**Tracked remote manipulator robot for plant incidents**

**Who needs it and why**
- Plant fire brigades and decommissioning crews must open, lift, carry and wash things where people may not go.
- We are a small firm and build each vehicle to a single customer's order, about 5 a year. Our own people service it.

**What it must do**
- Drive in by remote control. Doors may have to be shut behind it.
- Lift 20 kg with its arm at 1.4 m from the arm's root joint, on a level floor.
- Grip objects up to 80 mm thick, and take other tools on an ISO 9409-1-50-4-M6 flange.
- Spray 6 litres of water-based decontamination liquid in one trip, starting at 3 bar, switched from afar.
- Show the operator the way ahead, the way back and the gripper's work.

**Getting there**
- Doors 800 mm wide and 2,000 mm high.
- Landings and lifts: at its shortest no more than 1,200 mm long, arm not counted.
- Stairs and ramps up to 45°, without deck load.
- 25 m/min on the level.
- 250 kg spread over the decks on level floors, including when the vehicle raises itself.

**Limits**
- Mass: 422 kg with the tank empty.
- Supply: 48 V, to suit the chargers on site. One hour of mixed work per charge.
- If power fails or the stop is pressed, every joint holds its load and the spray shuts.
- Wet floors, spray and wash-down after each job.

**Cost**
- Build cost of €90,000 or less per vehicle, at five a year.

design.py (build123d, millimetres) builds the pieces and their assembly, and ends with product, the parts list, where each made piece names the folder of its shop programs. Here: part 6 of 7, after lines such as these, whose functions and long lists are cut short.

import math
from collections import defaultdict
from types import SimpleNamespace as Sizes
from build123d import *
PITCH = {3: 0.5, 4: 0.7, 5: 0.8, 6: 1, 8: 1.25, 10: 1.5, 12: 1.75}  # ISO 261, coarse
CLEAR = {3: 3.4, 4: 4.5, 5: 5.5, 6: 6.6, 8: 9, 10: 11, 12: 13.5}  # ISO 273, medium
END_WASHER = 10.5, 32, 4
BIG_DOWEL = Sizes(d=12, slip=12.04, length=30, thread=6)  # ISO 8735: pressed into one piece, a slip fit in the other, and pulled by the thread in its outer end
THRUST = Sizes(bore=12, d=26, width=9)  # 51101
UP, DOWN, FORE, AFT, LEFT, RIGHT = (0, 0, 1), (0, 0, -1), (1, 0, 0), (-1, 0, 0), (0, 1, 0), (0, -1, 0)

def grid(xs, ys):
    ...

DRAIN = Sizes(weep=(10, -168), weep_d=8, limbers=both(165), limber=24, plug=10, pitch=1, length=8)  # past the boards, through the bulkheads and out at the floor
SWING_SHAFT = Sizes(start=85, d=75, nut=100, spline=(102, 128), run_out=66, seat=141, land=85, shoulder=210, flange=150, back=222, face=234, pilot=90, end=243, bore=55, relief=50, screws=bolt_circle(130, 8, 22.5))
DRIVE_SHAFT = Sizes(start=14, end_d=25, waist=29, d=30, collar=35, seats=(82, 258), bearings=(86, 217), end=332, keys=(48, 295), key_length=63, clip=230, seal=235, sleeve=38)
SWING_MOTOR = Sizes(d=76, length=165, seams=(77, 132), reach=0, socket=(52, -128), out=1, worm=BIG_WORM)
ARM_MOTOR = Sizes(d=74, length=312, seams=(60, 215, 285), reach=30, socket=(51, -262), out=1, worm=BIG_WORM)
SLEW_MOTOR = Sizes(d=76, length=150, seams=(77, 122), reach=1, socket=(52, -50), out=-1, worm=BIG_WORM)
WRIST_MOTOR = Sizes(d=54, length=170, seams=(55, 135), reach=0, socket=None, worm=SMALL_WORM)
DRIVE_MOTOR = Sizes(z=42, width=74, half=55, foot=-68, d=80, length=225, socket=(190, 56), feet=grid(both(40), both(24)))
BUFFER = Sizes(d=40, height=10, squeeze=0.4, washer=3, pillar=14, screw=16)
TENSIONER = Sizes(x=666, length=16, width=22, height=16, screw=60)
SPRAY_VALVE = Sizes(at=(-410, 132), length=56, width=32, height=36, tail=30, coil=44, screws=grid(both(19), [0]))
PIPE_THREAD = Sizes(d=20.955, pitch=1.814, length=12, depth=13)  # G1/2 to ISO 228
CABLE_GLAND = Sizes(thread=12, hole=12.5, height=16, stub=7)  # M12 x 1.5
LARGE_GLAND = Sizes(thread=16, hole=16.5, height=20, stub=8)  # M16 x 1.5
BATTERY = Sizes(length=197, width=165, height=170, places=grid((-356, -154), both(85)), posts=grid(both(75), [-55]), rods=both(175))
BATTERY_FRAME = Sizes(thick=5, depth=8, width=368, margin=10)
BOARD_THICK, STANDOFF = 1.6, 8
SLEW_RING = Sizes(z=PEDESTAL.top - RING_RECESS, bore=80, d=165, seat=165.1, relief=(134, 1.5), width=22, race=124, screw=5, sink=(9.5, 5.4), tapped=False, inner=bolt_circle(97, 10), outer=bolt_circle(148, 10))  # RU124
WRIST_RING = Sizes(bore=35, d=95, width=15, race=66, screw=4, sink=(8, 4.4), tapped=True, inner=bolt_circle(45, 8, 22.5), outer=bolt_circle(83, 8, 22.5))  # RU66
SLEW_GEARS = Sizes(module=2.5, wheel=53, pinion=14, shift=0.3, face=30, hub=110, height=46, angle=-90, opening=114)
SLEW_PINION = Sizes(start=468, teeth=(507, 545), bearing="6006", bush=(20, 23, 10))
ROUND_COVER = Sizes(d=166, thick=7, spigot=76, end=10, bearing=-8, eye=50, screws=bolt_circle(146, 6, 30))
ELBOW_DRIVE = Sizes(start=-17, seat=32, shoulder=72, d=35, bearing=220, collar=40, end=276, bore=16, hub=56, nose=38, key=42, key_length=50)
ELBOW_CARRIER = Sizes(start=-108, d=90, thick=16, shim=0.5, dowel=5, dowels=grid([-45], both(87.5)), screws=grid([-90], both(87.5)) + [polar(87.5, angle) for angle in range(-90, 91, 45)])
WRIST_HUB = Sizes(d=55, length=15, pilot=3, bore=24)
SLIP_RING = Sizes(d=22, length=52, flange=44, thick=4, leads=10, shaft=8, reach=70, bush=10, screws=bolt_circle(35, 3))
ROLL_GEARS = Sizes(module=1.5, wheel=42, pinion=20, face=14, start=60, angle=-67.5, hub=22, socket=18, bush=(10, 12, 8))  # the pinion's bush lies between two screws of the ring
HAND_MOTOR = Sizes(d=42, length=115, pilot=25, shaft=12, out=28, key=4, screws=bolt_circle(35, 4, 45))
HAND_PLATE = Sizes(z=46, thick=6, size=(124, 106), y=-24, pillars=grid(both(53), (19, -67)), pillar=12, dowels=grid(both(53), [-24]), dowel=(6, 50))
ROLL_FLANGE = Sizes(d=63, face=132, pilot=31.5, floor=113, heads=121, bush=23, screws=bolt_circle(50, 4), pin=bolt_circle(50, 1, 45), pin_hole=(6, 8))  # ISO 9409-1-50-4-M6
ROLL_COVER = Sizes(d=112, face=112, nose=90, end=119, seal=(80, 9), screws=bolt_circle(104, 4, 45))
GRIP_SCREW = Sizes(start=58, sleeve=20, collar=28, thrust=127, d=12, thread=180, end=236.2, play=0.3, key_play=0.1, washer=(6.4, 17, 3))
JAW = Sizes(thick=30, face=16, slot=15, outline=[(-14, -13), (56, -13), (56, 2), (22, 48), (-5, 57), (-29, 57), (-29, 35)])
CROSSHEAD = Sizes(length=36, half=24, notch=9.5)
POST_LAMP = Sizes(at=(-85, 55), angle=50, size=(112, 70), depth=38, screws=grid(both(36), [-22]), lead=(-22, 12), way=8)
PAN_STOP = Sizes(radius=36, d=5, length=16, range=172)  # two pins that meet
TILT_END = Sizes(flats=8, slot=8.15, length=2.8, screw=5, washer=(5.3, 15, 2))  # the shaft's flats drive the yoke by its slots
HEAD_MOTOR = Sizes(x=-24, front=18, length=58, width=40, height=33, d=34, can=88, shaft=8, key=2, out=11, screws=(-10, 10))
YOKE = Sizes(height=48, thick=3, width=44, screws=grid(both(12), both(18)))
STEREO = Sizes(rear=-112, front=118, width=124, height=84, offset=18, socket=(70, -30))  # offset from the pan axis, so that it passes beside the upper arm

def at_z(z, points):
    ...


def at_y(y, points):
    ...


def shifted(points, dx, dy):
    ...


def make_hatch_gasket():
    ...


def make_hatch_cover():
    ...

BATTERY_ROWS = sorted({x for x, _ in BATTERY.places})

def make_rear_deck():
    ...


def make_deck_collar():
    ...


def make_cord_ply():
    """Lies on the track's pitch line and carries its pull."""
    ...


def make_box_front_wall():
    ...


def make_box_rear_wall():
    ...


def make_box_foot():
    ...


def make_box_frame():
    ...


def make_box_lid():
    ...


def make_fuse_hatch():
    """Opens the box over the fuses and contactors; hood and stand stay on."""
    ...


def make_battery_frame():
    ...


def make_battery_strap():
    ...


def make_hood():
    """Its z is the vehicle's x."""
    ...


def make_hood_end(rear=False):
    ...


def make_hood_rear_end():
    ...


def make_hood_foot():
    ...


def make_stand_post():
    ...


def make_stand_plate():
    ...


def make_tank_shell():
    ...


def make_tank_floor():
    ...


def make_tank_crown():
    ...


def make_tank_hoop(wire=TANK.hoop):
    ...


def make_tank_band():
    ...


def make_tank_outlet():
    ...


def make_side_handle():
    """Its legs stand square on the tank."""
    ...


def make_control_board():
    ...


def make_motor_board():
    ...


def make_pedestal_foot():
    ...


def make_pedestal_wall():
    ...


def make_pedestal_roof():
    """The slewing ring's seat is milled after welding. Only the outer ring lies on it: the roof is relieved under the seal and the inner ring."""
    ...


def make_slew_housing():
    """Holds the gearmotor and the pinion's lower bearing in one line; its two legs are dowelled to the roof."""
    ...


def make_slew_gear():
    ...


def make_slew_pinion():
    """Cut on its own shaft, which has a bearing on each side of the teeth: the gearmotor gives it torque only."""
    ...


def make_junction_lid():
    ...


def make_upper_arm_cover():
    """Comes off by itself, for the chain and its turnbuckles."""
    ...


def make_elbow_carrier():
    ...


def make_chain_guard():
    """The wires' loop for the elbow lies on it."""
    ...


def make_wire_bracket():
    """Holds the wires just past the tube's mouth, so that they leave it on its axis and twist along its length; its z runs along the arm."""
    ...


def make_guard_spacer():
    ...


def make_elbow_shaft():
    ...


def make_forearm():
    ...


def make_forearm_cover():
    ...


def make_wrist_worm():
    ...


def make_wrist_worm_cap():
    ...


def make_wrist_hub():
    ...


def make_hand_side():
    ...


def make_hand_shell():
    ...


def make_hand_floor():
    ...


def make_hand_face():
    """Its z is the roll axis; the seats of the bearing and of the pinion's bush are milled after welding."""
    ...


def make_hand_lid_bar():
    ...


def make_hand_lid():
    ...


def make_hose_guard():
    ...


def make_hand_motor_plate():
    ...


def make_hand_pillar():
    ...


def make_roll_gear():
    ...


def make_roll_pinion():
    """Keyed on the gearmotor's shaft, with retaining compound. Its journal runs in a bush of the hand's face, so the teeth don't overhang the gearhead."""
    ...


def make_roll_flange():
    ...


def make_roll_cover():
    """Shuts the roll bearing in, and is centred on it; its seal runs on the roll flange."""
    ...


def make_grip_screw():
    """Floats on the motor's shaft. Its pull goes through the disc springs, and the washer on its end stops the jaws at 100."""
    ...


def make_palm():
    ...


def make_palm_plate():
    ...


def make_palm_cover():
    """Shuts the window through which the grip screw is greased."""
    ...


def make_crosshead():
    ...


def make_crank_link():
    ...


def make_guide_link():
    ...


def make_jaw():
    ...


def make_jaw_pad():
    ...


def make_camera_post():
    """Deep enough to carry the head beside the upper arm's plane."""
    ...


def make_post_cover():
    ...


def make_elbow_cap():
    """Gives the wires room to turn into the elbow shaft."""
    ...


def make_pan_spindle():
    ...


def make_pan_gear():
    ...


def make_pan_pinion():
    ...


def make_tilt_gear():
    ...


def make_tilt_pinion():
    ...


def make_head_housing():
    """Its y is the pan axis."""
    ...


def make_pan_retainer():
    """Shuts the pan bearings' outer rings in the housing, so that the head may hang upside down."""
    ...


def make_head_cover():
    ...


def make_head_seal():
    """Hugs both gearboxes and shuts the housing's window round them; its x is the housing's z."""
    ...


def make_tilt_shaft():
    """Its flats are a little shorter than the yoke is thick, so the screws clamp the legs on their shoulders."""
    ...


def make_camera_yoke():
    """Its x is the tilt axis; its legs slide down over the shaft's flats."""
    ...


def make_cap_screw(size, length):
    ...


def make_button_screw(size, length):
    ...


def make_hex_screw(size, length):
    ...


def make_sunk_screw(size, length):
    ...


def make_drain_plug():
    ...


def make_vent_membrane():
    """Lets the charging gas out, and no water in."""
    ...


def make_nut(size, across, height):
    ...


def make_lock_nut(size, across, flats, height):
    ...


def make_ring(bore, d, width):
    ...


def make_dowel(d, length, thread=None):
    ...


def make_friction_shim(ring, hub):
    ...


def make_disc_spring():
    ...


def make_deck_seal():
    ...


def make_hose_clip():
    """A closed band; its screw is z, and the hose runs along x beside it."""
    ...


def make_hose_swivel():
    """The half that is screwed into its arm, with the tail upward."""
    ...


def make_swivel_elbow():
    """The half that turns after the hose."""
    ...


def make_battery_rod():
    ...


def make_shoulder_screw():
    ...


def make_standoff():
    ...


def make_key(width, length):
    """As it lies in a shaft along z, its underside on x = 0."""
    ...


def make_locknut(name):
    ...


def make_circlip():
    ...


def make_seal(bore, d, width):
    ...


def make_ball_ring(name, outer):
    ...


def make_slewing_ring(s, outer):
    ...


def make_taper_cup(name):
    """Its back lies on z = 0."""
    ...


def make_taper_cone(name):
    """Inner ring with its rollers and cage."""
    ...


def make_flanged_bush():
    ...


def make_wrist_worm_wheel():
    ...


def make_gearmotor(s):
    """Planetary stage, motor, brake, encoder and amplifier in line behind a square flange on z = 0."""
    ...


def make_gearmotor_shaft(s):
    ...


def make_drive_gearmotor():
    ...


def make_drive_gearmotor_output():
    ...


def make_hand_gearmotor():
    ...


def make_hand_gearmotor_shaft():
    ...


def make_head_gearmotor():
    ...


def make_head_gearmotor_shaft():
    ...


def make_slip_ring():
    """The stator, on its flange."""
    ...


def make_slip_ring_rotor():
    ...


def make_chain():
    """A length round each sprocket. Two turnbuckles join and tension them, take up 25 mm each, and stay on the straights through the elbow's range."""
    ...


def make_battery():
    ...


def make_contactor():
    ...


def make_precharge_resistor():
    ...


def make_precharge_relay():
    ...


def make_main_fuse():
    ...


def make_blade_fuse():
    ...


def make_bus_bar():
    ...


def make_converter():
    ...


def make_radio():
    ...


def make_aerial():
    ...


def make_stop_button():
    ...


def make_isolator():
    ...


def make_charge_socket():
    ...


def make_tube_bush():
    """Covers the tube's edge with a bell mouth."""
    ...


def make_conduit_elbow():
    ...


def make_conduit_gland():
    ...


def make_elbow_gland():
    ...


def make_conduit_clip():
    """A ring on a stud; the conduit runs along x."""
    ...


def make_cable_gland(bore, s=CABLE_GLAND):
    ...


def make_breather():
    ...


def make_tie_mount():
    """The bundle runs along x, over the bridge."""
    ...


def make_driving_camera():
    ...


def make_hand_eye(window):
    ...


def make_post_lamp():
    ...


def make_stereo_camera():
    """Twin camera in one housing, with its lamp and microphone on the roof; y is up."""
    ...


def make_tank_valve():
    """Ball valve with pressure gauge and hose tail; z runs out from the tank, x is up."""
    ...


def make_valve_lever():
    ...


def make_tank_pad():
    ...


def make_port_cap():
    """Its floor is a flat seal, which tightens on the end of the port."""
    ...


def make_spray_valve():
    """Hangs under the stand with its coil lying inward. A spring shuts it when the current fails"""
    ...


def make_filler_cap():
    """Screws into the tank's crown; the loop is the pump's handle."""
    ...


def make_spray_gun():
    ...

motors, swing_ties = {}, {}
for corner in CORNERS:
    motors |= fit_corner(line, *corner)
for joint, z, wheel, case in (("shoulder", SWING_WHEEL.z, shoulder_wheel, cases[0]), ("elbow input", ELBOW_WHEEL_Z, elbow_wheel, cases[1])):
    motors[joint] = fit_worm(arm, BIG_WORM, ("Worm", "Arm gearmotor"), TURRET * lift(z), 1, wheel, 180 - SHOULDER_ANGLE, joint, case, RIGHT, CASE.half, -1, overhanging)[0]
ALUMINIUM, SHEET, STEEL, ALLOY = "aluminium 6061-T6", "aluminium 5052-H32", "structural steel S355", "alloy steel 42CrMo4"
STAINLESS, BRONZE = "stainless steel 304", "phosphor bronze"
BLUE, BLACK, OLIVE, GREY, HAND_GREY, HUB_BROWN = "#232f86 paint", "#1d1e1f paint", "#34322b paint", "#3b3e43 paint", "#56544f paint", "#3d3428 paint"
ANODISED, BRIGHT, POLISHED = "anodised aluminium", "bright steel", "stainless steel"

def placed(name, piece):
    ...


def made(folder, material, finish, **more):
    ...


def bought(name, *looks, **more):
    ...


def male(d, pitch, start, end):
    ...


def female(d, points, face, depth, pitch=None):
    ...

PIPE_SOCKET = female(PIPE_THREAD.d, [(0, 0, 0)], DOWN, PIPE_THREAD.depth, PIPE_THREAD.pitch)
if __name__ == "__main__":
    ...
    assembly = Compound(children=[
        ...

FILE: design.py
        *placed("Slew gear", make_slew_gear()),  # Slew gear
        *placed("Pedestal foot", make_pedestal_foot()),  # Pedestal foot
        *placed("Pedestal wall", make_pedestal_wall()),  # Pedestal wall
        *placed("Pedestal roof", make_pedestal_roof()),  # Pedestal roof
        *placed("Slew housing", make_slew_housing()),  # Slew housing
        *placed("Slew pinion", make_slew_pinion()),  # Slew pinion
        *placed("Elbow shaft", make_elbow_shaft()),  # Elbow shaft
        *placed("Guard spacer", make_guard_spacer()),  # Guard spacer
        *placed("Chain guard", make_chain_guard()),  # Chain guard
        *placed("Wire bracket", make_wire_bracket()),  # Wire bracket
        *placed("Camera post", make_camera_post()),  # Camera post
        *placed("Motor board", make_motor_board()),  # Motor board
        *placed("Elbow carrier", make_elbow_carrier()),  # Elbow carrier
        *placed("Upper arm cover", make_upper_arm_cover()),  # Upper arm cover
        *placed("Forearm", make_forearm()),  # Forearm
        *placed("Hand shell", make_hand_shell()),  # Hand shell
        *placed("Hand side", make_hand_side()),  # Hand side
        *placed("Hand floor", make_hand_floor()),  # Hand floor
        *placed("Hand face", make_hand_face()),  # Hand face
        *placed("Hand lid bar", make_hand_lid_bar()),  # Hand lid bar
        *placed("Roll gear", make_roll_gear()),  # Roll gear
        *placed("Roll flange", make_roll_flange()),  # Roll flange
        *placed("Roll cover", make_roll_cover()),  # Roll cover
        *placed("Hose guard", make_hose_guard()),  # Hose guard
        *placed("Hand motor plate", make_hand_motor_plate()),  # Hand motor plate
        *placed("Roll pinion", make_roll_pinion()),  # Roll pinion
        *placed("Hand pillar", make_hand_pillar()),  # Hand pillar
        *placed("Wrist hub", make_wrist_hub()),  # Wrist hub
        *placed("Wrist worm wheel", make_wrist_worm_wheel()),  # Wrist worm wheel
        *placed("Wrist worm", make_wrist_worm()),  # Wrist worm
        *placed("Wrist worm cap", make_wrist_worm_cap()),  # Wrist worm cap
        *placed("Forearm cover", make_forearm_cover()),  # Forearm cover
        *placed("Hand lid", make_hand_lid()),  # Hand lid
        *placed("Grip screw", make_grip_screw()),  # Grip screw
        *placed("Palm", make_palm()),  # Palm
        *placed("Crosshead", make_crosshead()),  # Crosshead
        *placed("Palm plate", make_palm_plate()),  # Palm plate
        *placed("Palm cover", make_palm_cover()),  # Palm cover
        *placed("Crank link", make_crank_link()),  # Crank link
        *placed("Guide link", make_guide_link()),  # Guide link
        *placed("Jaw", make_jaw()),  # Jaw
        *placed("Jaw pad", make_jaw_pad()),  # Jaw pad
        *placed("Pan spindle", make_pan_spindle()),  # Pan spindle
        *placed("Head housing", make_head_housing()),  # Head housing
        *placed("Pan retainer", make_pan_retainer()),  # Pan retainer
        *placed("Pan gear", make_pan_gear()),  # Pan gear
        *placed("Pan pinion", make_pan_pinion()),  # Pan pinion
        *placed("Tilt pinion", make_tilt_pinion()),  # Tilt pinion
        *placed("Tilt shaft", make_tilt_shaft()),  # Tilt shaft
        *placed("Tilt gear", make_tilt_gear()),  # Tilt gear
        *placed("Head cover", make_head_cover()),  # Head cover
        *placed("Head seal", make_head_seal()),  # Head seal
        *placed("Camera yoke", make_camera_yoke()),  # Camera yoke
        *placed("Post cover", make_post_cover()),  # Post cover
        *placed("Elbow cap", make_elbow_cap()),  # Elbow cap
        *placed("Junction lid", make_junction_lid()),  # Junction lid
        *placed("Rear deck", make_rear_deck()),  # Rear deck
        *placed("Deck collar", make_deck_collar()),  # Deck collar
        *placed("Battery frame", make_battery_frame()),  # Battery frame
        *placed("Battery strap", make_battery_strap()),  # Battery strap
        *placed("Box foot", make_box_foot()),  # Box foot
        *placed("Box front wall", make_box_front_wall()),  # Box front wall
        *placed("Box rear wall", make_box_rear_wall()),  # Box rear wall
        *placed("Box frame", make_box_frame()),  # Box frame
        *placed("Box lid", make_box_lid()),  # Box lid
        *placed("Fuse hatch", make_fuse_hatch()),  # Fuse hatch
        *placed("Stand post", make_stand_post()),  # Stand post
        *placed("Control board", make_control_board()),  # Control board
        *placed("Hood foot", make_hood_foot()),  # Hood foot
        *placed("Hood", make_hood()),  # Hood
        *placed("Hood end", make_hood_end()),  # Hood end
        *placed("Hood rear end", make_hood_rear_end()),  # Hood rear end
        *placed("Hatch gasket", make_hatch_gasket()),  # Hatch gasket
        *placed("Hatch cover", make_hatch_cover()),  # Hatch cover
        *placed("Stand plate", make_stand_plate()),  # Stand plate
        *placed("Tank floor", make_tank_floor()),  # Tank floor
        *placed("Tank shell", make_tank_shell()),  # Tank shell
        *placed("Tank hoop", make_tank_hoop()),  # Tank hoop
        *placed("Tank band", make_tank_band()),  # Tank band
        *placed("Tank crown", make_tank_crown()),  # Tank crown
        *placed("Tank outlet", make_tank_outlet()),  # Tank outlet
        *placed("Side handle", make_side_handle()),  # Side handle
        *placed("Bearing 32915 outer ring", make_taper_cup("32915")),  # Bearing 32915 outer ring
        *placed("Bearing 32915 inner ring", make_taper_cone("32915")),  # Bearing 32915 inner ring
        *placed("Seal 85x105", make_seal(85, 105, 8)),  # Seal 85x105
        *placed("Locknut KM13", make_locknut("KM13")),  # Locknut KM13
        *placed("Bearing 30206 outer ring", make_taper_cup("30206")),  # Bearing 30206 outer ring
        *placed("Bearing 30206 inner ring", make_taper_cone("30206")),  # Bearing 30206 inner ring
        *placed("Swing gearmotor", make_gearmotor(SWING_MOTOR)),  # Swing gearmotor
        *placed("Swing gearmotor shaft", make_gearmotor_shaft(SWING_MOTOR)),  # Swing gearmotor shaft
        *placed("Drive gearmotor", make_drive_gearmotor()),  # Drive gearmotor
        *placed("Drive gearmotor shaft", make_drive_gearmotor_output()),  # Drive gearmotor shaft
        *placed("Buffer", make_ring(BUFFER.pillar + 0.2, BUFFER.d, BUFFER.height)),  # Buffer
        *placed("Buffer washer", make_ring(CLEAR[6], BUFFER.d, BUFFER.washer)),  # Buffer washer
        *placed("Buffer screw", make_sunk_screw(6, BUFFER.screw)),  # Buffer screw
        *placed("Pillar screw", make_hex_screw(6, BUFFER.screw)),  # Pillar screw
        *placed("Drain plug", make_drain_plug()),  # Drain plug
        *placed("Bearing 6005 outer ring", make_ball_ring("6005", True)),  # Bearing 6005 outer ring
        *placed("Bearing 6005 inner ring", make_ball_ring("6005", False)),  # Bearing 6005 inner ring
        *placed("Bearing 6006 outer ring", make_ball_ring("6006", True)),  # Bearing 6006 outer ring
        *placed("Bearing 6006 inner ring", make_ball_ring("6006", False)),  # Bearing 6006 inner ring
        *placed("Key 8x63", make_key(8, 63)),  # Key 8x63
        *placed("Circlip 55", make_circlip()),  # Circlip 55
        *placed("Seal 38x55", make_seal(DRIVE_SHAFT.sleeve, 55, 7)),  # Seal 38x55
        *placed("Tie mount", make_tie_mount()),  # Tie mount
        *placed("Tension screw", make_hex_screw(8, TENSIONER.screw)),  # Tension screw
        *placed("Nut M8", make_nut(8, 13, 6.8)),  # Nut M8
        *placed("Cord ply", make_cord_ply()),  # Cord ply
        *placed("Bearing 6205 outer ring", make_ball_ring("6205", True)),  # Bearing 6205 outer ring
        *placed("Bearing 6205 inner ring", make_ball_ring("6205", False)),  # Bearing 6205 inner ring
        *placed("Washer M10", make_ring(*END_WASHER)),  # Washer M10
        *placed("Bearing 6204 outer ring", make_ball_ring("6204", True)),  # Bearing 6204 outer ring
        *placed("Bearing 6204 inner ring", make_ball_ring("6204", False)),  # Bearing 6204 inner ring
        *placed("Washer M5", make_ring(*TILT_END.washer)),  # Washer M5
        *placed("Washer M8", make_ring(8.4, 24, 2)),  # Washer M8
        *placed("Standoff", make_standoff()),  # Standoff
        *placed("Deck seal", make_deck_seal()),  # Deck seal
        *placed("Bearing 6907 outer ring", make_ball_ring("6907", True)),  # Bearing 6907 outer ring
        *placed("Bearing 6907 inner ring", make_ball_ring("6907", False)),  # Bearing 6907 inner ring
        *placed("Key 8x50", make_key(8, 50)),  # Key 8x50
        *placed("Locknut KM6", make_locknut("KM6")),  # Locknut KM6
        *placed("Tube bush", make_tube_bush()),  # Tube bush
        *placed("Arm gearmotor", make_gearmotor(ARM_MOTOR)),  # Arm gearmotor
        *placed("Arm gearmotor shaft", make_gearmotor_shaft(ARM_MOTOR)),  # Arm gearmotor shaft
        *placed("Cable gland", make_cable_gland(5.2)),  # Cable gland
        *placed("Conduit gland", make_conduit_gland()),  # Conduit gland
        *placed("Conduit elbow", make_conduit_elbow()),  # Conduit elbow
        *placed("Conduit clip", make_conduit_clip()),  # Conduit clip
        *placed("Gland nut", make_nut(12, 15, 3)),  # Gland nut
        *placed("Slewing ring outer ring", make_slewing_ring(SLEW_RING, True)),  # Slewing ring outer ring
        *placed("Slewing ring inner ring", make_slewing_ring(SLEW_RING, False)),  # Slewing ring inner ring
        *placed("Slew bush", make_ring(*SLEW_PINION.bush)),  # Slew bush
        *placed("Slew shim", make_friction_shim(SLEW_RING, SLEW_GEARS.hub)),  # Slew shim
        *placed("Slew gearmotor", make_gearmotor(SLEW_MOTOR)),  # Slew gearmotor
        *placed("Slew gearmotor shaft", make_gearmotor_shaft(SLEW_MOTOR)),  # Slew gearmotor shaft
        *placed("Seal 40x52", make_seal(40, 52, 4)),  # Seal 40x52
        *placed("Bearing 32008 outer ring", make_taper_cup("32008")),  # Bearing 32008 outer ring
        *placed("Bearing 32008 inner ring", make_taper_cone("32008")),  # Bearing 32008 inner ring
        *placed("Chain", make_chain()),  # Chain
        *placed("Key 8x40", make_key(8, 40)),  # Key 8x40
        *placed("Key 10x18", make_key(10, 18)),  # Key 10x18
        *placed("Locknut KM7", make_locknut("KM7")),  # Locknut KM7
        *placed("Dowel", make_dowel(ELBOW_CARRIER.dowel, 12)),  # Dowel
        *placed("Stop pin", make_dowel(PAN_STOP.d, PAN_STOP.length)),  # Stop pin
        *placed("Long dowel", make_dowel(*HAND_PLATE.dowel)),  # Long dowel
        *placed("Big dowel", make_dowel(BIG_DOWEL.d, BIG_DOWEL.length, BIG_DOWEL.thread)),  # Big dowel
        *placed("Bearing shim", make_ring(58, 67.8, ELBOW_CARRIER.shim)),  # Bearing shim
        *placed("Hose clip", make_hose_clip()),  # Hose clip
        *placed("Hose swivel", make_hose_swivel()),  # Hose swivel
        *placed("Swivel elbow", make_swivel_elbow()),  # Swivel elbow
        *placed("Wrist ring outer ring", make_slewing_ring(WRIST_RING, True)),  # Wrist ring outer ring
        *placed("Wrist ring inner ring", make_slewing_ring(WRIST_RING, False)),  # Wrist ring inner ring
        *placed("Seal 55x72", make_seal(55, 72, 8)),  # Seal 55x72
        *placed("Seal 63x80", make_seal(ROLL_FLANGE.d, *ROLL_COVER.seal)),  # Seal 63x80
        *placed("Slip ring", make_slip_ring()),  # Slip ring
        *placed("Slip ring rotor", make_slip_ring_rotor()),  # Slip ring rotor

        *placed("Rotor bush", make_ring(SLIP_RING.shaft - 0.2, WRIST_HUB.bore + 0.2, SLIP_RING.bush)),  # Rotor bush
        *placed("Small gland", make_cable_gland(3.4)),  # Small gland
        *placed("Large gland", make_cable_gland(10, LARGE_GLAND)),  # Large gland
        *placed("Bus gland", make_cable_gland(7.5, LARGE_GLAND)),  # Bus gland
        *placed("Elbow gland", make_elbow_gland()),  # Elbow gland
        *placed("Large gland nut", make_nut(16, 19, 3)),  # Large gland nut
        *placed("Breather", make_breather()),  # Breather
        *placed("Vent membrane", make_vent_membrane()),  # Vent membrane
        *placed("Flanged bush", make_flanged_bush()),  # Flanged bush
        *placed("Roll bush", make_ring(*ROLL_GEARS.bush)),  # Roll bush
        *placed("Hand lamp", make_hand_eye(46)),  # Hand lamp
        *placed("Hand camera", make_hand_eye(30)),  # Hand camera
        *placed("Lock nut M4", make_lock_nut(4, 7, 3.2, 5)),  # Lock nut M4
        *placed("Grip gearmotor", make_hand_gearmotor()),  # Grip gearmotor
        *placed("Grip gearmotor shaft", make_hand_gearmotor_shaft()),  # Grip gearmotor shaft
        *placed("Roll gearmotor", make_hand_gearmotor()),  # Roll gearmotor
        *placed("Roll gearmotor shaft", make_hand_gearmotor_shaft()),  # Roll gearmotor shaft
        *placed("Friction shim", make_friction_shim(WRIST_RING, WRIST_HUB.d)),  # Friction shim
        *placed("Bearing 30203 outer ring", make_taper_cup("30203")),  # Bearing 30203 outer ring
        *placed("Bearing 30203 inner ring", make_taper_cone("30203")),  # Bearing 30203 inner ring
        *placed("Wrist gearmotor", make_gearmotor(WRIST_MOTOR)),  # Wrist gearmotor
        *placed("Wrist gearmotor shaft", make_gearmotor_shaft(WRIST_MOTOR)),  # Wrist gearmotor shaft
        *placed("Thrust bearing", make_ring(THRUST.bore + 0.1, THRUST.d, THRUST.width)),  # Thrust bearing
        *placed("Disc spring", make_disc_spring()),  # Disc spring
        *placed("Stop washer", make_ring(*GRIP_SCREW.washer)),  # Stop washer
        *placed("Shoulder screw", make_shoulder_screw()),  # Shoulder screw
        *placed("Lock nut M6", make_lock_nut(6, 10, 5.2, 7)),  # Lock nut M6
        *placed("Bearing 6003 outer ring", make_ball_ring("6003", True)),  # Bearing 6003 outer ring
        *placed("Bearing 6003 inner ring", make_ball_ring("6003", False)),  # Bearing 6003 inner ring
        *placed("Bearing 6801 outer ring", make_ball_ring("6801", True)),  # Bearing 6801 outer ring
        *placed("Bearing 6801 inner ring", make_ball_ring("6801", False)),  # Bearing 6801 inner ring
        *placed("Head gearmotor", make_head_gearmotor()),  # Head gearmotor
        *placed("Head gearmotor shaft", make_head_gearmotor_shaft()),  # Head gearmotor shaft
        *placed("Stereo camera", make_stereo_camera()),  # Stereo camera
        *placed("Post lamp", make_post_lamp()),  # Post lamp
        *placed("Driving camera", make_driving_camera()),  # Driving camera
        *placed("Battery", make_battery()),  # Battery
        *placed("Battery rod", make_battery_rod()),  # Battery rod
        *placed("Contactor", make_contactor()),  # Contactor
        *placed("Precharge resistor", make_precharge_resistor()),  # Precharge resistor
        *placed("Precharge relay", make_precharge_relay()),  # Precharge relay
        *placed("Control fuse", make_blade_fuse()),  # Control fuse
        *placed("Charge fuse", make_blade_fuse()),  # Charge fuse
        *placed("Main fuse", make_main_fuse()),  # Main fuse
        *placed("Bus bar", make_bus_bar()),  # Bus bar
        *placed("Converter", make_converter()),  # Converter
        *placed("Stop button", make_stop_button()),  # Stop button
        *placed("Panel nut", make_nut(22, 28, 5)),  # Panel nut
        *placed("Isolator", make_isolator()),  # Isolator
        *placed("Charge socket", make_charge_socket()),  # Charge socket
        *placed("Radio", make_radio()),  # Radio
        *placed("Nut M5", make_nut(5, 8, 4.7)),  # Nut M5
        *placed("Aerial", make_aerial()),  # Aerial
        *placed("Aerial nut", make_nut(16, 22, 5)),  # Aerial nut
        *placed("Filler cap", make_filler_cap()),  # Filler cap
        *placed("Tank valve", make_tank_valve()),  # Tank valve
        *placed("Valve lever", make_valve_lever()),  # Valve lever
        *placed("Port cap", make_port_cap()),  # Port cap
        *placed("Tank pad", make_tank_pad()),  # Tank pad
        *placed("Spray valve", make_spray_valve()),  # Spray valve
        *placed("Spray gun", make_spray_gun()),  # Spray gun
        *placed("Button screw M4x5", make_button_screw(4, 5)),  # Button screw M4x5
        *placed("Button screw M4x6", make_button_screw(4, 6)),  # Button screw M4x6
        *placed("Button screw M4x8", make_button_screw(4, 8)),  # Button screw M4x8
        *placed("Button screw M4x10", make_button_screw(4, 10)),  # Button screw M4x10
        *placed("Button screw M4x12", make_button_screw(4, 12)),  # Button screw M4x12
        *placed("Button screw M4x16", make_button_screw(4, 16)),  # Button screw M4x16
        *placed("Button screw M5x10", make_button_screw(5, 10)),  # Button screw M5x10
        *placed("Button screw M5x12", make_button_screw(5, 12)),  # Button screw M5x12
        *placed("Button screw M5x16", make_button_screw(5, 16)),  # Button screw M5x16
        *placed("Button screw M6x8", make_button_screw(6, 8)),  # Button screw M6x8
        *placed("Button screw M6x16", make_button_screw(6, 16)),  # Button screw M6x16
        *placed("Button screw M6x30", make_button_screw(6, 30)),  # Button screw M6x30
        *placed("Button screw M10x20", make_button_screw(10, 20)),  # Button screw M10x20
        *placed("Cap screw M3x6", make_cap_screw(3, 6)),  # Cap screw M3x6
        *placed("Cap screw M4x16", make_cap_screw(4, 16)),  # Cap screw M4x16
        *placed("Cap screw M4x20", make_cap_screw(4, 20)),  # Cap screw M4x20
        *placed("Cap screw M4x25", make_cap_screw(4, 25)),  # Cap screw M4x25
        *placed("Cap screw M4x30", make_cap_screw(4, 30)),  # Cap screw M4x30
        *placed("Cap screw M4x40", make_cap_screw(4, 40)),  # Cap screw M4x40
        *placed("Cap screw M5x16", make_cap_screw(5, 16)),  # Cap screw M5x16
        *placed("Cap screw M5x30", make_cap_screw(5, 30)),  # Cap screw M5x30
        *placed("Cap screw M5x45", make_cap_screw(5, 45)),  # Cap screw M5x45
        *placed("Cap screw M5x80", make_cap_screw(5, 80)),  # Cap screw M5x80
        *placed("Cap screw M6x16", make_cap_screw(6, 16)),  # Cap screw M6x16
        *placed("Cap screw M6x20", make_cap_screw(6, 20)),  # Cap screw M6x20
        *placed("Cap screw M6x50", make_cap_screw(6, 50)),  # Cap screw M6x50
        *placed("Cap screw M8x20", make_cap_screw(8, 20)),  # Cap screw M8x20
        *placed("Cap screw M8x25", make_cap_screw(8, 25)),  # Cap screw M8x25
        *placed("Cap screw M8x30", make_cap_screw(8, 30)),  # Cap screw M8x30
        *placed("Cap screw M8x35", make_cap_screw(8, 35)),  # Cap screw M8x35
        *placed("Cap screw M8x70", make_cap_screw(8, 70)),  # Cap screw M8x70
        *placed("Cap screw M8x90", make_cap_screw(8, 90)),  # Cap screw M8x90
        *placed("Cap screw M8x200", make_cap_screw(8, 200)),  # Cap screw M8x200
        *placed("Cap screw M10x20", make_cap_screw(10, 20)),  # Cap screw M10x20
        *placed("Cap screw M10x25", make_cap_screw(10, 25)),  # Cap screw M10x25
        *placed("Cap screw M10x35", make_cap_screw(10, 35)),  # Cap screw M10x35
    ])

    swings = [joint for joint in motors if joint.endswith("swing")]
    product = {
        "name": "MF3 tracked remote manipulator vehicle",
        "yearly": 5,
        "pieces": {
            "Hull tub": made("hull_tub", SHEET, BLUE),
            "Hull side": made("hull_side", SHEET, BLUE),
            "Hatch side": made("hatch_side", SHEET, BLUE),
            "Bulkhead": made("bulkhead", SHEET, BLUE),
            "Board shelf": made("board_shelf", SHEET, BLUE),
            "Cable rail": made("cable_rail", SHEET, BLUE),
            "Hull rim": made("hull_rim", SHEET, BLUE),
            "Swing housing": made("swing_housing", ALUMINIUM, ANODISED),
            "Swing shaft": made("swing_shaft", ALLOY, OLIVE, threads=[male(65, 2, SWING_SHAFT.start, SWING_SHAFT.nut - 2)]),
            "Worm housing": made("worm_housing", ALUMINIUM, ANODISED),
            "Worm": made("worm", ALLOY, BRIGHT),
            "Worm cap": made("worm_cap", ALUMINIUM, BLACK),
            "Drive shaft": made("drive_shaft", ALLOY, BRIGHT),
            "Shaft sleeve": made("shaft_sleeve", STAINLESS, POLISHED),
            "Torque arm": made("torque_arm", ALUMINIUM, ANODISED),
            "Buffer pillar": made("buffer_pillar", STAINLESS, POLISHED),
            "Track beam": made("track_beam", ALUMINIUM, OLIVE),
            "Root plate": made("root_plate", "aluminium 7075-T6", OLIVE),
            "Idler fork": made("idler_fork", STEEL, OLIVE),
            "Guide bar": made("guide_bar", STEEL, "#6a1c1c paint"),
            "Tension block": made("tension_block", STEEL, OLIVE),
            "Idler slide": made("idler_slide", STEEL, OLIVE),
            "Idler axle": made("idler_axle", STEEL, OLIVE),
            "Idler hub": made("idler_hub", ALUMINIUM, HUB_BROWN),
            "Idler sleeve": made("idler_sleeve", STEEL, BRIGHT),
            "Tyre": made("tyre", "rubber NR", "#3a3a3c rubber"),
            "Idler cap": made("idler_cap", ALUMINIUM, HUB_BROWN),
            "Wheel bracket": made("wheel_bracket", ALUMINIUM, OLIVE),
            "Wheel axle": made("wheel_axle", STAINLESS, POLISHED),
            "Wheel hub": made("wheel_hub", ALUMINIUM, HUB_BROWN),
            "Roller pin": made("roller_pin", STAINLESS, POLISHED),
            "Return roller": made("return_roller", "acetal (POM)", "#38383a plastic"),
            "Drive hub": made("drive_hub", STEEL, GREY),
            "Tooth disc": made("tooth_disc", STEEL, GREY),
            "Drive rim": made("drive_rim", ALUMINIUM, GREY),
            "Wheel cover": made("wheel_cover", ALUMINIUM, GREY),
            "Track": made("track", "rubber NR", "black rubber"),
            "Fuse board": made("fuse_board", "FR4", "green plastic"),
            "Front deck": made("front_deck", ALUMINIUM, BLUE),
            "Hose fence": made("hose_fence", SHEET, BLUE),
            "Case back": made("case_back", ALUMINIUM, BLACK),
            "Upper arm": made("upper_arm", ALUMINIUM, BLACK),
            "Elbow drive shaft": made("elbow_drive_shaft", ALLOY, BRIGHT, threads=[male(30, 1.5, ELBOW_DRIVE.start, ROUND_COVER.bearing - 1)]),
            "Sprocket": made("sprocket", STEEL, BRIGHT),
            "Gear case": made("gear_case", ALUMINIUM, BLACK),
            "Wheel spacer": made("wheel_spacer", STEEL, BRIGHT),
            "Case plate": made("case_plate", ALUMINIUM, BLACK),
            "Round cover": made("round_cover", ALUMINIUM, HAND_GREY),
            "Tube holder": made("tube_holder", ALUMINIUM, BLACK),
            "Cable tube": made("cable_tube", STAINLESS, POLISHED),
            "Worm spacer": made("worm_spacer", ALUMINIUM, ANODISED),
            "Junction box": made("junction_box", ALUMINIUM, BLACK),
            "Junction board": made("junction_board", "FR4", "green plastic"),
            "Turret base": made("turret_base", ALUMINIUM, BLACK),
            "Swivel arm": made("swivel_arm", STEEL, BLACK),
            "Slew gear": made("slew_gear", ALLOY, BRIGHT),
            "Pedestal foot": made("pedestal_foot", SHEET, BLACK),
            "Pedestal wall": made("pedestal_wall", SHEET, BLACK),
            "Pedestal roof": made("pedestal_roof", SHEET, BLACK),
            "Slew housing": made("slew_housing", ALUMINIUM, ANODISED),
            "Slew pinion": made("slew_pinion", ALLOY, BRIGHT),
            "Elbow shaft": made("elbow_shaft", ALLOY, BRIGHT),
            "Guard spacer": made("guard_spacer", ALUMINIUM, ANODISED),
            "Chain guard": made("chain_guard", ALUMINIUM, ANODISED),
            "Wire bracket": made("wire_bracket", SHEET, ANODISED),
            "Camera post": made("camera_post", ALUMINIUM, BLACK),
            "Motor board": made("motor_board", "FR4", "green plastic"),
            "Elbow carrier": made("elbow_carrier", ALUMINIUM, BLACK),
            "Upper arm cover": made("upper_arm_cover", ALUMINIUM, BLACK),
            "Forearm": made("forearm", ALUMINIUM, BLACK),
            "Hand shell": made("hand_shell", SHEET, HAND_GREY),
            "Hand side": made("hand_side", SHEET, HAND_GREY),
            "Hand floor": made("hand_floor", SHEET, HAND_GREY),
            "Hand face": made("hand_face", SHEET, HAND_GREY),
            "Hand lid bar": made("hand_lid_bar", SHEET, HAND_GREY),
            "Roll gear": made("roll_gear", ALLOY, BRIGHT),
            "Roll flange": made("roll_flange", STAINLESS, POLISHED),
            "Roll cover": made("roll_cover", ALUMINIUM, BLACK),
            "Hose guard": made("hose_guard", STEEL, HAND_GREY),
            "Hand motor plate": made("hand_motor_plate", ALUMINIUM, ANODISED),
            "Roll pinion": made("roll_pinion", ALLOY, BRIGHT),
            "Hand pillar": made("hand_pillar", ALUMINIUM, ANODISED),
            "Wrist hub": made("wrist_hub", STAINLESS, POLISHED),
            "Wrist worm": made("wrist_worm", ALLOY, BRIGHT),
            "Wrist worm cap": made("wrist_worm_cap", ALUMINIUM, BLACK),
            "Forearm cover": made("forearm_cover", ALUMINIUM, BLACK),
            "Hand lid": made("hand_lid", SHEET, HAND_GREY),
            "Grip screw": made("grip_screw", STAINLESS, POLISHED, threads=[male(12, 1.75, GRIP_SCREW.end, GRIP_SCREW.thread)]),
            "Palm": made("palm", ALUMINIUM, BLACK),
            "Crosshead": made("crosshead", BRONZE, "bronze", threads=female(12, [(CROSSHEAD.length / 2, 0, 0)], FORE, CROSSHEAD.length)),
            "Palm plate": made("palm_plate", ALUMINIUM, BLACK),
            "Palm cover": made("palm_cover", SHEET, BLACK),
            "Crank link": made("crank_link", "aluminium 7075-T6", BLACK),
            "Guide link": made("guide_link", "aluminium 7075-T6", BLACK),
            "Jaw": made("jaw", "aluminium 7075-T6", BLACK),
            "Jaw pad": made("jaw_pad", "rubber NBR", "black rubber"),
            "Pan spindle": made("pan_spindle", STAINLESS, POLISHED),
            "Head housing": made("head_housing", ALUMINIUM, BLACK),
            "Pan retainer": made("pan_retainer", SHEET, BLACK),
            "Pan gear": made("pan_gear", "brass C360", "brass"),
            "Pan pinion": made("pan_pinion", ALLOY, BRIGHT),
            "Tilt pinion": made("tilt_pinion", ALLOY, BRIGHT),
            "Tilt shaft": made("tilt_shaft", STAINLESS, POLISHED),
            "Tilt gear": made("tilt_gear", "brass C360", "brass"),
            "Head cover": made("head_cover", ALUMINIUM, BLACK),
            "Head seal": made("head_seal", "rubber EPDM", "black rubber"),
            "Camera yoke": made("camera_yoke", SHEET, BLACK),
            "Post cover": made("post_cover", ALUMINIUM, BLACK),
            "Elbow cap": made("elbow_cap", ALUMINIUM, BLACK),
            "Junction lid": made("junction_lid", ALUMINIUM, BLACK),
            "Rear deck": made("rear_deck", SHEET, BLUE),
            "Deck collar": made("deck_collar", ALUMINIUM, BLUE),
            "Battery frame": made("battery_frame", SHEET, BLUE, threads=female(6, at_z(BATTERY_FRAME.depth, grid(BATTERY_ROWS, BATTERY.rods)), UP, BATTERY_FRAME.depth)),
            "Battery strap": made("battery_strap", ALUMINIUM, ANODISED),
            "Box foot": made("box_foot", SHEET, BLUE),
            "Box front wall": made("box_front_wall", SHEET, BLUE),
            "Box rear wall": made("box_rear_wall", SHEET, BLUE),
            "Box frame": made("box_frame", SHEET, BLUE),
            "Box lid": made("box_lid", SHEET, BLUE),
            "Fuse hatch": made("fuse_hatch", SHEET, BLUE),
            "Stand post": made("stand_post", ALUMINIUM, ANODISED),
            "Control board": made("control_board", "FR4", "green plastic"),
            "Hood foot": made("hood_foot", SHEET, BLUE),
            "Hood": made("hood", SHEET, BLUE),
            "Hood end": made("hood_end", SHEET, BLUE),
            "Hood rear end": made("hood_rear_end", SHEET, BLUE),
            "Hatch gasket": made("hatch_gasket", "rubber EPDM", "black rubber"),
            "Hatch cover": made("hatch_cover", SHEET, BLUE),
            "Stand plate": made("stand_plate", ALUMINIUM, ANODISED),
            "Tank floor": made("tank_floor", STAINLESS, POLISHED),
            "Tank shell": made("tank_shell", STAINLESS, POLISHED),
            "Tank hoop": made("tank_hoop", STAINLESS, POLISHED),
            "Tank band": made("tank_band", STAINLESS, POLISHED),
            "Tank crown": made("tank_crown", STAINLESS, POLISHED),
            "Tank outlet": made("tank_outlet", STAINLESS, POLISHED),
            "Side handle": made("side_handle", STAINLESS, BLACK),
            "Bearing 32915 outer ring": bought("taper roller bearing 32915, 75 x 105 x 20", "bearing steel", "ground steel", 167),
            "Bearing 32915 inner ring": bought("taper roller bearing 32915, 75 x 105 x 20", "bearing steel", "ground steel", 334),
            "Seal 85x105": bought("rotary shaft seal 85 x 105 x 8, type A, nbr", "rubber", "black rubber", 38),
            "Locknut KM13": bought("self-locking shaft nut in the sizes of DIN 981 KM13, M65 x 2", "steel", BRIGHT, 210, threads=female(65, [(0, 0, 12)], UP, 12, 2)),
            "Wrist worm wheel": bought("throated worm wheel CuSn12Ni2, module 2.5, 36 teeth, for a ZA worm of 32, with bolt circle", "bronze", "bronze", 1020),
            "Elbow worm wheel": bought("throated worm wheel CuSn12Ni2, module 4, 42 teeth, for a ZA worm of 52, bore 32 with keyways", "bronze", "bronze", 5380),
            "Worm wheel": bought("throated worm wheel CuSn12Ni2, module 4, 42 teeth, for a ZA worm of 52, bore with an involute spline of 47 teeth, module 1.5", "bronze", "bronze", 4250),
            "Bearing 30206 outer ring": bought("taper roller bearing 30206, 30 x 62 x 17.25", "bearing steel", "ground steel", 91),
            "Bearing 30206 inner ring": bought("taper roller bearing 30206, 30 x 62 x 17.25", "bearing steel", "ground steel", 136),
            "Swing gearmotor": bought("planetary servo gear motor 48 V 250 W, 100:1, 75 N m, with brake, multi-turn encoder and CAN amplifier", "steel", "black paint", 3300),
            "Swing gearmotor shaft": bought("planetary servo gear motor 48 V 250 W, 100:1, 75 N m, with brake, multi-turn encoder and CAN amplifier", "steel", BRIGHT, 150),
            "Drive gearmotor": bought("bevel servo gear motor 48 V 750 W, 90:1, 200 N m, hollow shaft 25, with brake, encoder and CAN amplifier", "steel", "black paint", 7000, threads=female(8, at_y(DRIVE_MOTOR.foot, DRIVE_MOTOR.feet), RIGHT, 20)),
            "Drive gearmotor shaft": bought("bevel servo gear motor 48 V 750 W, 90:1, 200 N m, hollow shaft 25, with brake, encoder and CAN amplifier", "steel", BRIGHT, 600),
            "Buffer": bought("rubber ring buffer 14 x 40 x 10, NBR 70 Shore A", "rubber", "black rubber", 15),
            "Buffer washer": bought("large washer 6.6 x 40 x 3", "steel", "zinc steel", 28),
            "Buffer screw": bought("ISO10642 M6x16"),
            "Pillar screw": bought("ISO4017 M6x16"),
            "Drain plug": bought("hexagon socket pipe plug DIN 906, M10 x 1", "stainless steel", POLISHED, 4, threads=[male(DRAIN.plug, DRAIN.pitch, 0, -DRAIN.length)]),
            "Bearing 6005 outer ring": bought("sealed ball bearing 6005, 25 x 47 x 12", "bearing steel", "ground steel", 49),
            "Bearing 6005 inner ring": bought("sealed ball bearing 6005, 25 x 47 x 12", "bearing steel", "ground steel", 31),
            "Bearing 6006 outer ring": bought("sealed ball bearing 6006, 30 x 55 x 13", "bearing steel", "ground steel", 73),
            "Bearing 6006 inner ring": bought("sealed ball bearing 6006, 30 x 55 x 13", "bearing steel", "ground steel", 48),
            "Key 8x63": bought("parallel key DIN6885 A 8 x 7 x 63", "steel C45", BRIGHT, 27),
            "Circlip 55": bought("bore circlip DIN 472 55 x 2, groove 58 x 2.15", "spring steel", "blackened steel", 9, flexible=True),
            "Seal 38x55": bought("rotary shaft seal 38 x 55 x 7, type A, nbr", "rubber", "black rubber", 15),
            "Tie mount": bought("bonded cable tie mount 16 x 16", "PA6", "black plastic", 0.6),
            "Tension screw": bought("ISO4017 M8x60"),
            "Nut M8": bought("ISO4032 M8"),
            "Cord ply": bought("endless woven aramid cord belt 108 x 2 x 2449, rubberised, 400 N/mm", "aramid fabric", "black fabric", 630),
            "Bearing 6205 outer ring": bought("sealed ball bearing 6205, 25 x 52 x 15", "bearing steel", "ground steel", 84),
            "Bearing 6205 inner ring": bought("sealed ball bearing 6205, 25 x 52 x 15", "bearing steel", "ground steel", 53),
            "Washer M10": bought("hardened shaft end washer 10.5 x 32 x 4", "steel", "zinc steel", 22),
            "Bearing 6204 outer ring": bought("sealed ball bearing 6204, 20 x 47 x 14", "bearing steel", "ground steel", 70),
            "Bearing 6204 inner ring": bought("sealed ball bearing 6204, 20 x 47 x 14", "bearing steel", "ground steel", 41),
            "Washer M5": bought("thick washer DIN 7349 5.3 x 15 x 2", "steel", "blackened steel", 2.4),
            "Washer M8": bought("large washer ISO 7093 8.4 x 24 x 2", "steel", "blackened steel", 6),
            "Standoff": bought("hexagon standoff M3 x 8, male-female", "brass", "nickel", 2, threads=[male(3, 0.5, 0, -5)] + female(3, [(0, 0, STANDOFF)], UP, 6)),
            "Deck seal": bought("closed-cell EPDM foam strip 9 x 3, self-adhesive", "foam", "black rubber", 2),
            "Bearing 6907 outer ring": bought("sealed ball bearing 6907, 35 x 55 x 10", "bearing steel", "ground steel", 46),
            "Bearing 6907 inner ring": bought("sealed ball bearing 6907, 35 x 55 x 10", "bearing steel", "ground steel", 32),
            "Key 8x50": bought("parallel key DIN6885 A 8 x 7 x 50", "steel C45", BRIGHT, 20),
            "Locknut KM6": bought("self-locking shaft nut in the sizes of DIN 981 KM6, M30 x 1.5", "steel", BRIGHT, 46, threads=female(30, [(0, 0, 7)], UP, 7, 1.5)),
            "Tube bush": bought("bell-mouthed end bush for a 12 mm bore", "PA6", "black plastic", 1.4),
            "Arm gearmotor": bought("planetary servo gear motor 48 V 250 W, 64:1, 48 N m, with brake, multi-turn encoder and CAN amplifier", "steel", "black paint", 4600),
            "Arm gearmotor shaft": bought("planetary servo gear motor 48 V 250 W, 64:1, 48 N m, with brake, multi-turn encoder and CAN amplifier", "steel", BRIGHT, 200),
            "Cable gland": bought("low cable gland M12 x 1.5, clamps 4 to 6 mm", "brass", "nickel", 12, threads=[male(12, 1.5, 0, -CABLE_GLAND.stub)]),
            "Conduit gland": bought("90 degree elbow gland M12 x 1.5 for 10 mm conduit", "PA6", "black plastic", 12, threads=[male(12, 1.5, 0, -CABLE_GLAND.stub)]),
            "Conduit elbow": bought("rubber 90 degree end boot for 10 mm conduit, spigot 12", "rubber", "black rubber", 8),
            "Conduit clip": bought("ring clip for 14 mm with M5 stud", "steel", "zinc steel", 26, threads=[male(5, PITCH[5], 0, -8)]),
            "Gland nut": bought("hex lock nut M12x1.5", "brass", "nickel", 2, threads=female(12, [(0, 0, 3)], UP, 3, 1.5)),
            "Slewing ring outer ring": bought("sealed crossed roller bearing RU124, both rings counterbored, 80 x 165 x 22, static 50.9 kN", "bearing steel", "blackened steel", 1480),
            "Slewing ring inner ring": bought("sealed crossed roller bearing RU124, both rings counterbored, 80 x 165 x 22, static 50.9 kN", "bearing steel", "blackened steel", 1120),
            "Slew bush": bought("wrapped composite bush 20 x 23 x 10", "steel, bronze and PTFE", "grey steel", 7),
            "Slew shim": bought("diamond-coated friction shim 80 x 109 x 0.15", "steel", "grey steel", 4.8),
            "Slew gearmotor": bought("planetary servo gear motor 48 V 150 W, 400:1, 120 N m, with brake, multi-turn encoder and CAN amplifier", "steel", "black paint", 3300),
            "Slew gearmotor shaft": bought("planetary servo gear motor 48 V 150 W, 400:1, 120 N m, with brake, multi-turn encoder and CAN amplifier", "steel", BRIGHT, 160),
            "Seal 40x52": bought("rotary shaft seal 40 x 52 x 4, type A, nbr", "rubber", "black rubber", 9),
            "Bearing 32008 outer ring": bought("taper roller bearing 32008, 40 x 68 x 19", "bearing steel", "ground steel", 92),
            "Bearing 32008 inner ring": bought("taper roller bearing 32008, 40 x 68 x 19", "bearing steel", "ground steel", 175),
            "Chain": bought("roller chain 12A-1, 31.3 kN, two lengths of 41 pitches with two M12 chain turnbuckles and lock nuts", "steel", "grey steel", 2750),
            "Key 8x40": bought("parallel key DIN6885 A 8 x 7 x 40", "steel C45", BRIGHT, 17),
            "Key 10x18": bought("parallel key DIN6885 A 10 x 8 x 18", "steel C45", BRIGHT, 11),
            "Locknut KM7": bought("self-locking shaft nut in the sizes of DIN 981 KM7, M35 x 1.5", "steel", BRIGHT, 69, threads=female(35, [(0, 0, 8)], UP, 8, 1.5)),
            "Dowel": bought("dowel pin ISO 8734 5 m6 x 12", "steel", "ground steel", 2),
            "Stop pin": bought("dowel pin ISO 8734 5 m6 x 16", "steel", "ground steel", 2.5),
            "Long dowel": bought("dowel pin ISO 8734 6 m6 x 50", "steel", "ground steel", 11),
            "Big dowel": bought("dowel pin with M6 pulling thread ISO 8735 12 m6 x 30", "steel", "ground steel", 23),
            "Bearing shim": bought("housing shim 58 x 68 x 0.5", "steel", BRIGHT, 4),
            "Hose clip": bought("rubber-lined P-clip DIN 3016 for 20 mm, band 15", "steel", "zinc steel", 14),
            "Hose swivel": bought("bulkhead swivel elbow DN10, 10 bar, EPDM, M22 x 1.5, with hose tails and clamps", "stainless steel", POLISHED, 150, threads=[male(22, 1.5, 12, 0)]),
            "Swivel elbow": bought("bulkhead swivel elbow DN10, 10 bar, EPDM, M22 x 1.5, with hose tails and clamps", "stainless steel", POLISHED, 230),
            "Wrist ring outer ring": bought("bolted crossed roller bearing 35 x 95 x 15, static 22.3 kN", "bearing steel", "blackened steel", 380),
            "Wrist ring inner ring": bought("bolted crossed roller bearing 35 x 95 x 15, static 22.3 kN", "bearing steel", "blackened steel", 240, threads=female(WRIST_RING.screw, at_z(0, WRIST_RING.inner), DOWN, WRIST_RING.width)),
            "Seal 55x72": bought("rotary shaft seal 55 x 72 x 8, type A, nbr", "rubber", "black rubber", 26),
            "Seal 63x80": bought("rotary shaft seal 63 x 80 x 9, type A, nbr", "rubber", "black rubber", 31),
            "Slip ring": bought("capsule slip ring 22 mm with flange, solder tags and rotor leads: 4 rings of 5 A, 2 screened pairs for CAN and video", "PA6", "black plastic", 40, threads=female(4, at_z(0, SLIP_RING.screws), DOWN, SLIP_RING.thick)),
            "Slip ring rotor": bought("capsule slip ring 22 mm with flange, solder tags and rotor leads: 4 rings of 5 A, 2 screened pairs for CAN and video", "PA6", "black plastic", 15),
            "Rotor bush": bought("rubber bush 8 x 24 x 10, NBR 60 Shore A", "rubber", "black rubber", 5),
            "Small gland": bought("low cable gland M12 x 1.5, clamps 2 to 4 mm", "brass", "nickel", 12, threads=[male(12, 1.5, 0, -CABLE_GLAND.stub)]),
            "Large gland": bought("cable gland M16 x 1.5, clamps 5 to 10 mm", "brass", "nickel", 22, threads=[male(16, 1.5, 0, -LARGE_GLAND.stub)]),
            "Bus gland": bought("cable gland M16 x 1.5, clamps 4 to 8 mm", "brass", "nickel", 22, threads=[male(16, 1.5, 0, -LARGE_GLAND.stub)]),
            "Elbow gland": bought("low 90 degree cable gland M12 x 1.5, clamps 2 to 4 mm", "PA6", "black plastic", 5, threads=[male(12, 1.5, 0, -CABLE_GLAND.stub)]),
            "Large gland nut": bought("thin lock nut M16x1.5 for cable glands", "brass", "nickel", 3, threads=female(16, [(0, 0, 3)], UP, 3, 1.5)),
            "Breather": bought("membrane vent plug M12 x 1.5", "PA6", "black plastic", 3, threads=[male(12, 1.5, 0, -CABLE_GLAND.stub)]),
            "Vent membrane": bought("self-adhesive battery vent 20 mm, IP67: microporous membrane on a polyester backing", "PET", "black plastic", 0.1),
            "Flanged bush": bought("flanged bronze bush 20 x 23 x 9.5", "bronze", "bronze", 12),
            "Roll bush": bought("wrapped composite bush ISO 3547, 10 x 12 x 8", "steel, bronze and PTFE", "grey steel", 2),
            "Hand lamp": bought("LED work lamp 12 V 6 W", "aluminium", "aluminium", 240),
            "Hand camera": bought("weatherproof bullet video camera, 12 V 2 W", "aluminium", "black paint", 260),
            "Lock nut M4": bought("ISO10511 M4"),
            "Grip gearmotor": bought("planetary gear motor 42 mm, 24 V 40 W, 38 rpm, 8 N m, multi-turn absolute SSI encoder", "steel", "black paint", 620, threads=female(4, at_z(0, HAND_MOTOR.screws), UP, 9)),
            "Grip gearmotor shaft": bought("planetary gear motor 42 mm, 24 V 40 W, 38 rpm, 8 N m, multi-turn absolute SSI encoder", "steel", BRIGHT, 50),
            "Roll gearmotor": bought("planetary gear motor 42 mm, 24 V 45 W, 17 rpm, 15 N m, multi-turn absolute SSI encoder, 24 V spring brake on its own leads", "steel", "black paint", 700, threads=female(4, at_z(0, HAND_MOTOR.screws), UP, 9)),
            "Roll gearmotor shaft": bought("planetary gear motor 42 mm, 24 V 45 W, 17 rpm, 15 N m, multi-turn absolute SSI encoder, 24 V spring brake on its own leads", "steel", BRIGHT, 50),
            "Friction shim": bought("diamond-coated friction shim 35 x 54 x 0.15", "steel", "grey steel", 1.4),
            "Bearing 30203 outer ring": bought("taper roller bearing 30203, 17 x 40 x 13.25", "bearing steel", "ground steel", 33),
            "Bearing 30203 inner ring": bought("taper roller bearing 30203, 17 x 40 x 13.25", "bearing steel", "ground steel", 45),
            "Wrist gearmotor": bought("planetary servo gear motor 24 V 80 W, 50:1, 11.5 N m, with brake, multi-turn encoder and CAN amplifier", "steel", "black paint", 1500),
            "Wrist gearmotor shaft": bought("planetary servo gear motor 24 V 80 W, 50:1, 11.5 N m, with brake, multi-turn encoder and CAN amplifier", "steel", BRIGHT, 50),
            "Thrust bearing": bought("thrust ball bearing 51101, 12 x 26 x 9", "bearing steel", "ground steel", 22),
            "Disc spring": bought("disc spring DIN 2093 A, 25 x 12.2 x 1.5, 2930 N", "spring steel 51CrV4", "blackened steel", 4.4),
            "Stop washer": bought("hardened washer DIN 6340 6.4 x 17 x 3", "steel", "blackened steel", 4.6),
            "Shoulder screw": bought("shoulder screw ISO 7379 8 x 30, M6", "stainless steel", POLISHED, 19, threads=[male(6, 1, -JAW.thick, -JAW.thick - 11)]),
            "Lock nut M6": bought("ISO7040 M6"),
            "Bearing 6003 outer ring": bought("sealed ball bearing 6003, 17 x 35 x 10", "bearing steel", "ground steel", 25),
            "Bearing 6003 inner ring": bought("sealed ball bearing 6003, 17 x 35 x 10", "bearing steel", "ground steel", 16),
            "Bearing 6801 outer ring": bought("sealed ball bearing 6801, 12 x 21 x 5", "bearing steel", "ground steel", 4),
            "Bearing 6801 inner ring": bought("sealed ball bearing 6801, 12 x 21 x 5", "bearing steel", "ground steel", 3),
            "Head gearmotor": bought("worm gear motor 24 V 10 rpm, 3.5 N m, 58 x 40, keyed shaft 8 mm, multi-turn absolute SSI encoder", "steel", "black paint", 430, threads=female(4, at_z(-HEAD_MOTOR.height, grid(HEAD_MOTOR.screws, [0])), DOWN, 10) + female(4, at_y(-HEAD_MOTOR.width / 2, grid(HEAD_MOTOR.screws, [-HEAD_MOTOR.height / 2])), RIGHT, 10)),
            "Head gearmotor shaft": bought("worm gear motor 24 V 10 rpm, 3.5 N m, 58 x 40, keyed shaft 8 mm, multi-turn absolute SSI encoder", "steel", BRIGHT, 15),
            "Stereo camera": bought("stereo video camera in weatherproof housing with lamp and microphone, 12 V 10 W", "aluminium", BLACK, 1500, threads=female(4, at_y(0, shifted(YOKE.screws, 0, -STEREO.offset)), RIGHT, 9)),
            "Post lamp": bought("LED flood lamp 12 V 6 W", "aluminium", "black paint", 280, threads=female(4, at_z(0, POST_LAMP.screws), DOWN, 9)),
            "Driving camera": bought("weatherproof video camera on its foot, 12 V 2 W", "aluminium", "black paint", 450),
            "Battery": bought("sealed lead battery 12 V 40 Ah, 197 x 165 x 170, M6 studs", "ABS", "dark grey plastic", 12500),
            "Battery rod": bought("ROD M6x185"),
            "Contactor": bought("sealed DC contactor 100 A, coil 12 V 3 W, mirror contact, M6 studs", "PA6", "black plastic", 400),
            "Precharge resistor": bought("wirewound resistor 4.7 ohm 50 W in aluminium housing", "aluminium", "aluminium", 35),
            "Precharge relay": bought("sealed DC relay 60 V 20 A, coil 12 V 1.5 W, flanged, 6.3 mm tabs", "PA6", "black plastic", 40),
            "Control fuse": bought("blade fuse holder with 58 V 3 A fuse, 6.3 mm tabs", "PA6", "black plastic", 25),
            "Charge fuse": bought("blade fuse holder with 58 V 10 A fuse, 6.3 mm tabs", "PA6", "black plastic", 25),
            "Main fuse": bought("fuse holder with 58 V 80 A fuse, M6 studs", "PA6", "black plastic", 110),
            "Bus bar": bought("insulated bus bar 150 A, five M6 studs", "PA6", "black plastic", 170),
            "Converter": bought("DC converter 48 V to 24 V 300 W", "aluminium", "aluminium", 800),
            "Stop button": bought("emergency stop button 22 mm, two break contacts 6 A", "PA6", "red plastic", 60, threads=[male(22, 1.5, 0, -14)]),
            "Panel nut": bought("hex lock nut M22x1.5", "brass", "nickel", 12, threads=female(22, [(0, 0, 5)], UP, 5, 1.5)),
            "Isolator": bought("battery isolator switch 48 V 100 A, 22 mm", "PA6", "#8c1a14 plastic", 140, threads=[male(22, 1.5, 0, -14)]),
            "Charge socket": bought("charging socket 48 V 10 A with cap, 22 mm", "PA6", "black plastic", 70, threads=[male(22, 1.5, 0, -14)]),
            "Radio": bought("radio modem with video transmitter, 12 V 8 W", "aluminium", "aluminium", 480),
            "Nut M5": bought("ISO4032 M5"),
            "Aerial": bought("dome aerial with SMA socket in its M16 stud", "ASA", "white plastic", 160, threads=[male(16, 1.5, 0, -14)]),
            "Aerial nut": bought("hex lock nut M16x1.5", "brass", "nickel", 9, threads=female(16, [(0, 0, 5)], UP, 5, 1.5)),
            "Filler cap": bought("filler cap with EPDM seal, air pump and 3 bar relief valve, M30 x 1.5", "stainless steel", POLISHED, 420, threads=[male(30, 1.5, 0, -10)]),
            "Tank valve": bought("ball valve G1/2 with pressure gauge and hose tail", "brass", "nickel", 380, threads=PIPE_SOCKET),
            "Valve lever": bought("ball valve G1/2 with pressure gauge and hose tail", "steel", "#7c1c18 plastic", 40),
            "Port cap": bought("blanking cap G1/2 with flat EPDM seal", "stainless steel", POLISHED, 35, threads=female(PIPE_THREAD.d, [(0, 0, 0)], DOWN, PIPE_THREAD.length, PIPE_THREAD.pitch)),
            "Tank pad": bought("self-adhesive EPDM foam pad 90 x 70 x 25", "foam", "black rubber", 25),
            "Spray valve": bought("solenoid valve 2/2, normally closed, DN10, 0 to 10 bar, EPDM, 12 V 8 W, with hose tails and lead", "stainless steel", "black paint", 420, threads=female(4, at_z(0, SPRAY_VALVE.screws), UP, 8)),
            "Spray gun": bought("decontamination spray lance with grip block, filter and anti-drip nozzle", "aluminium", "black paint", 1600, prop=True),
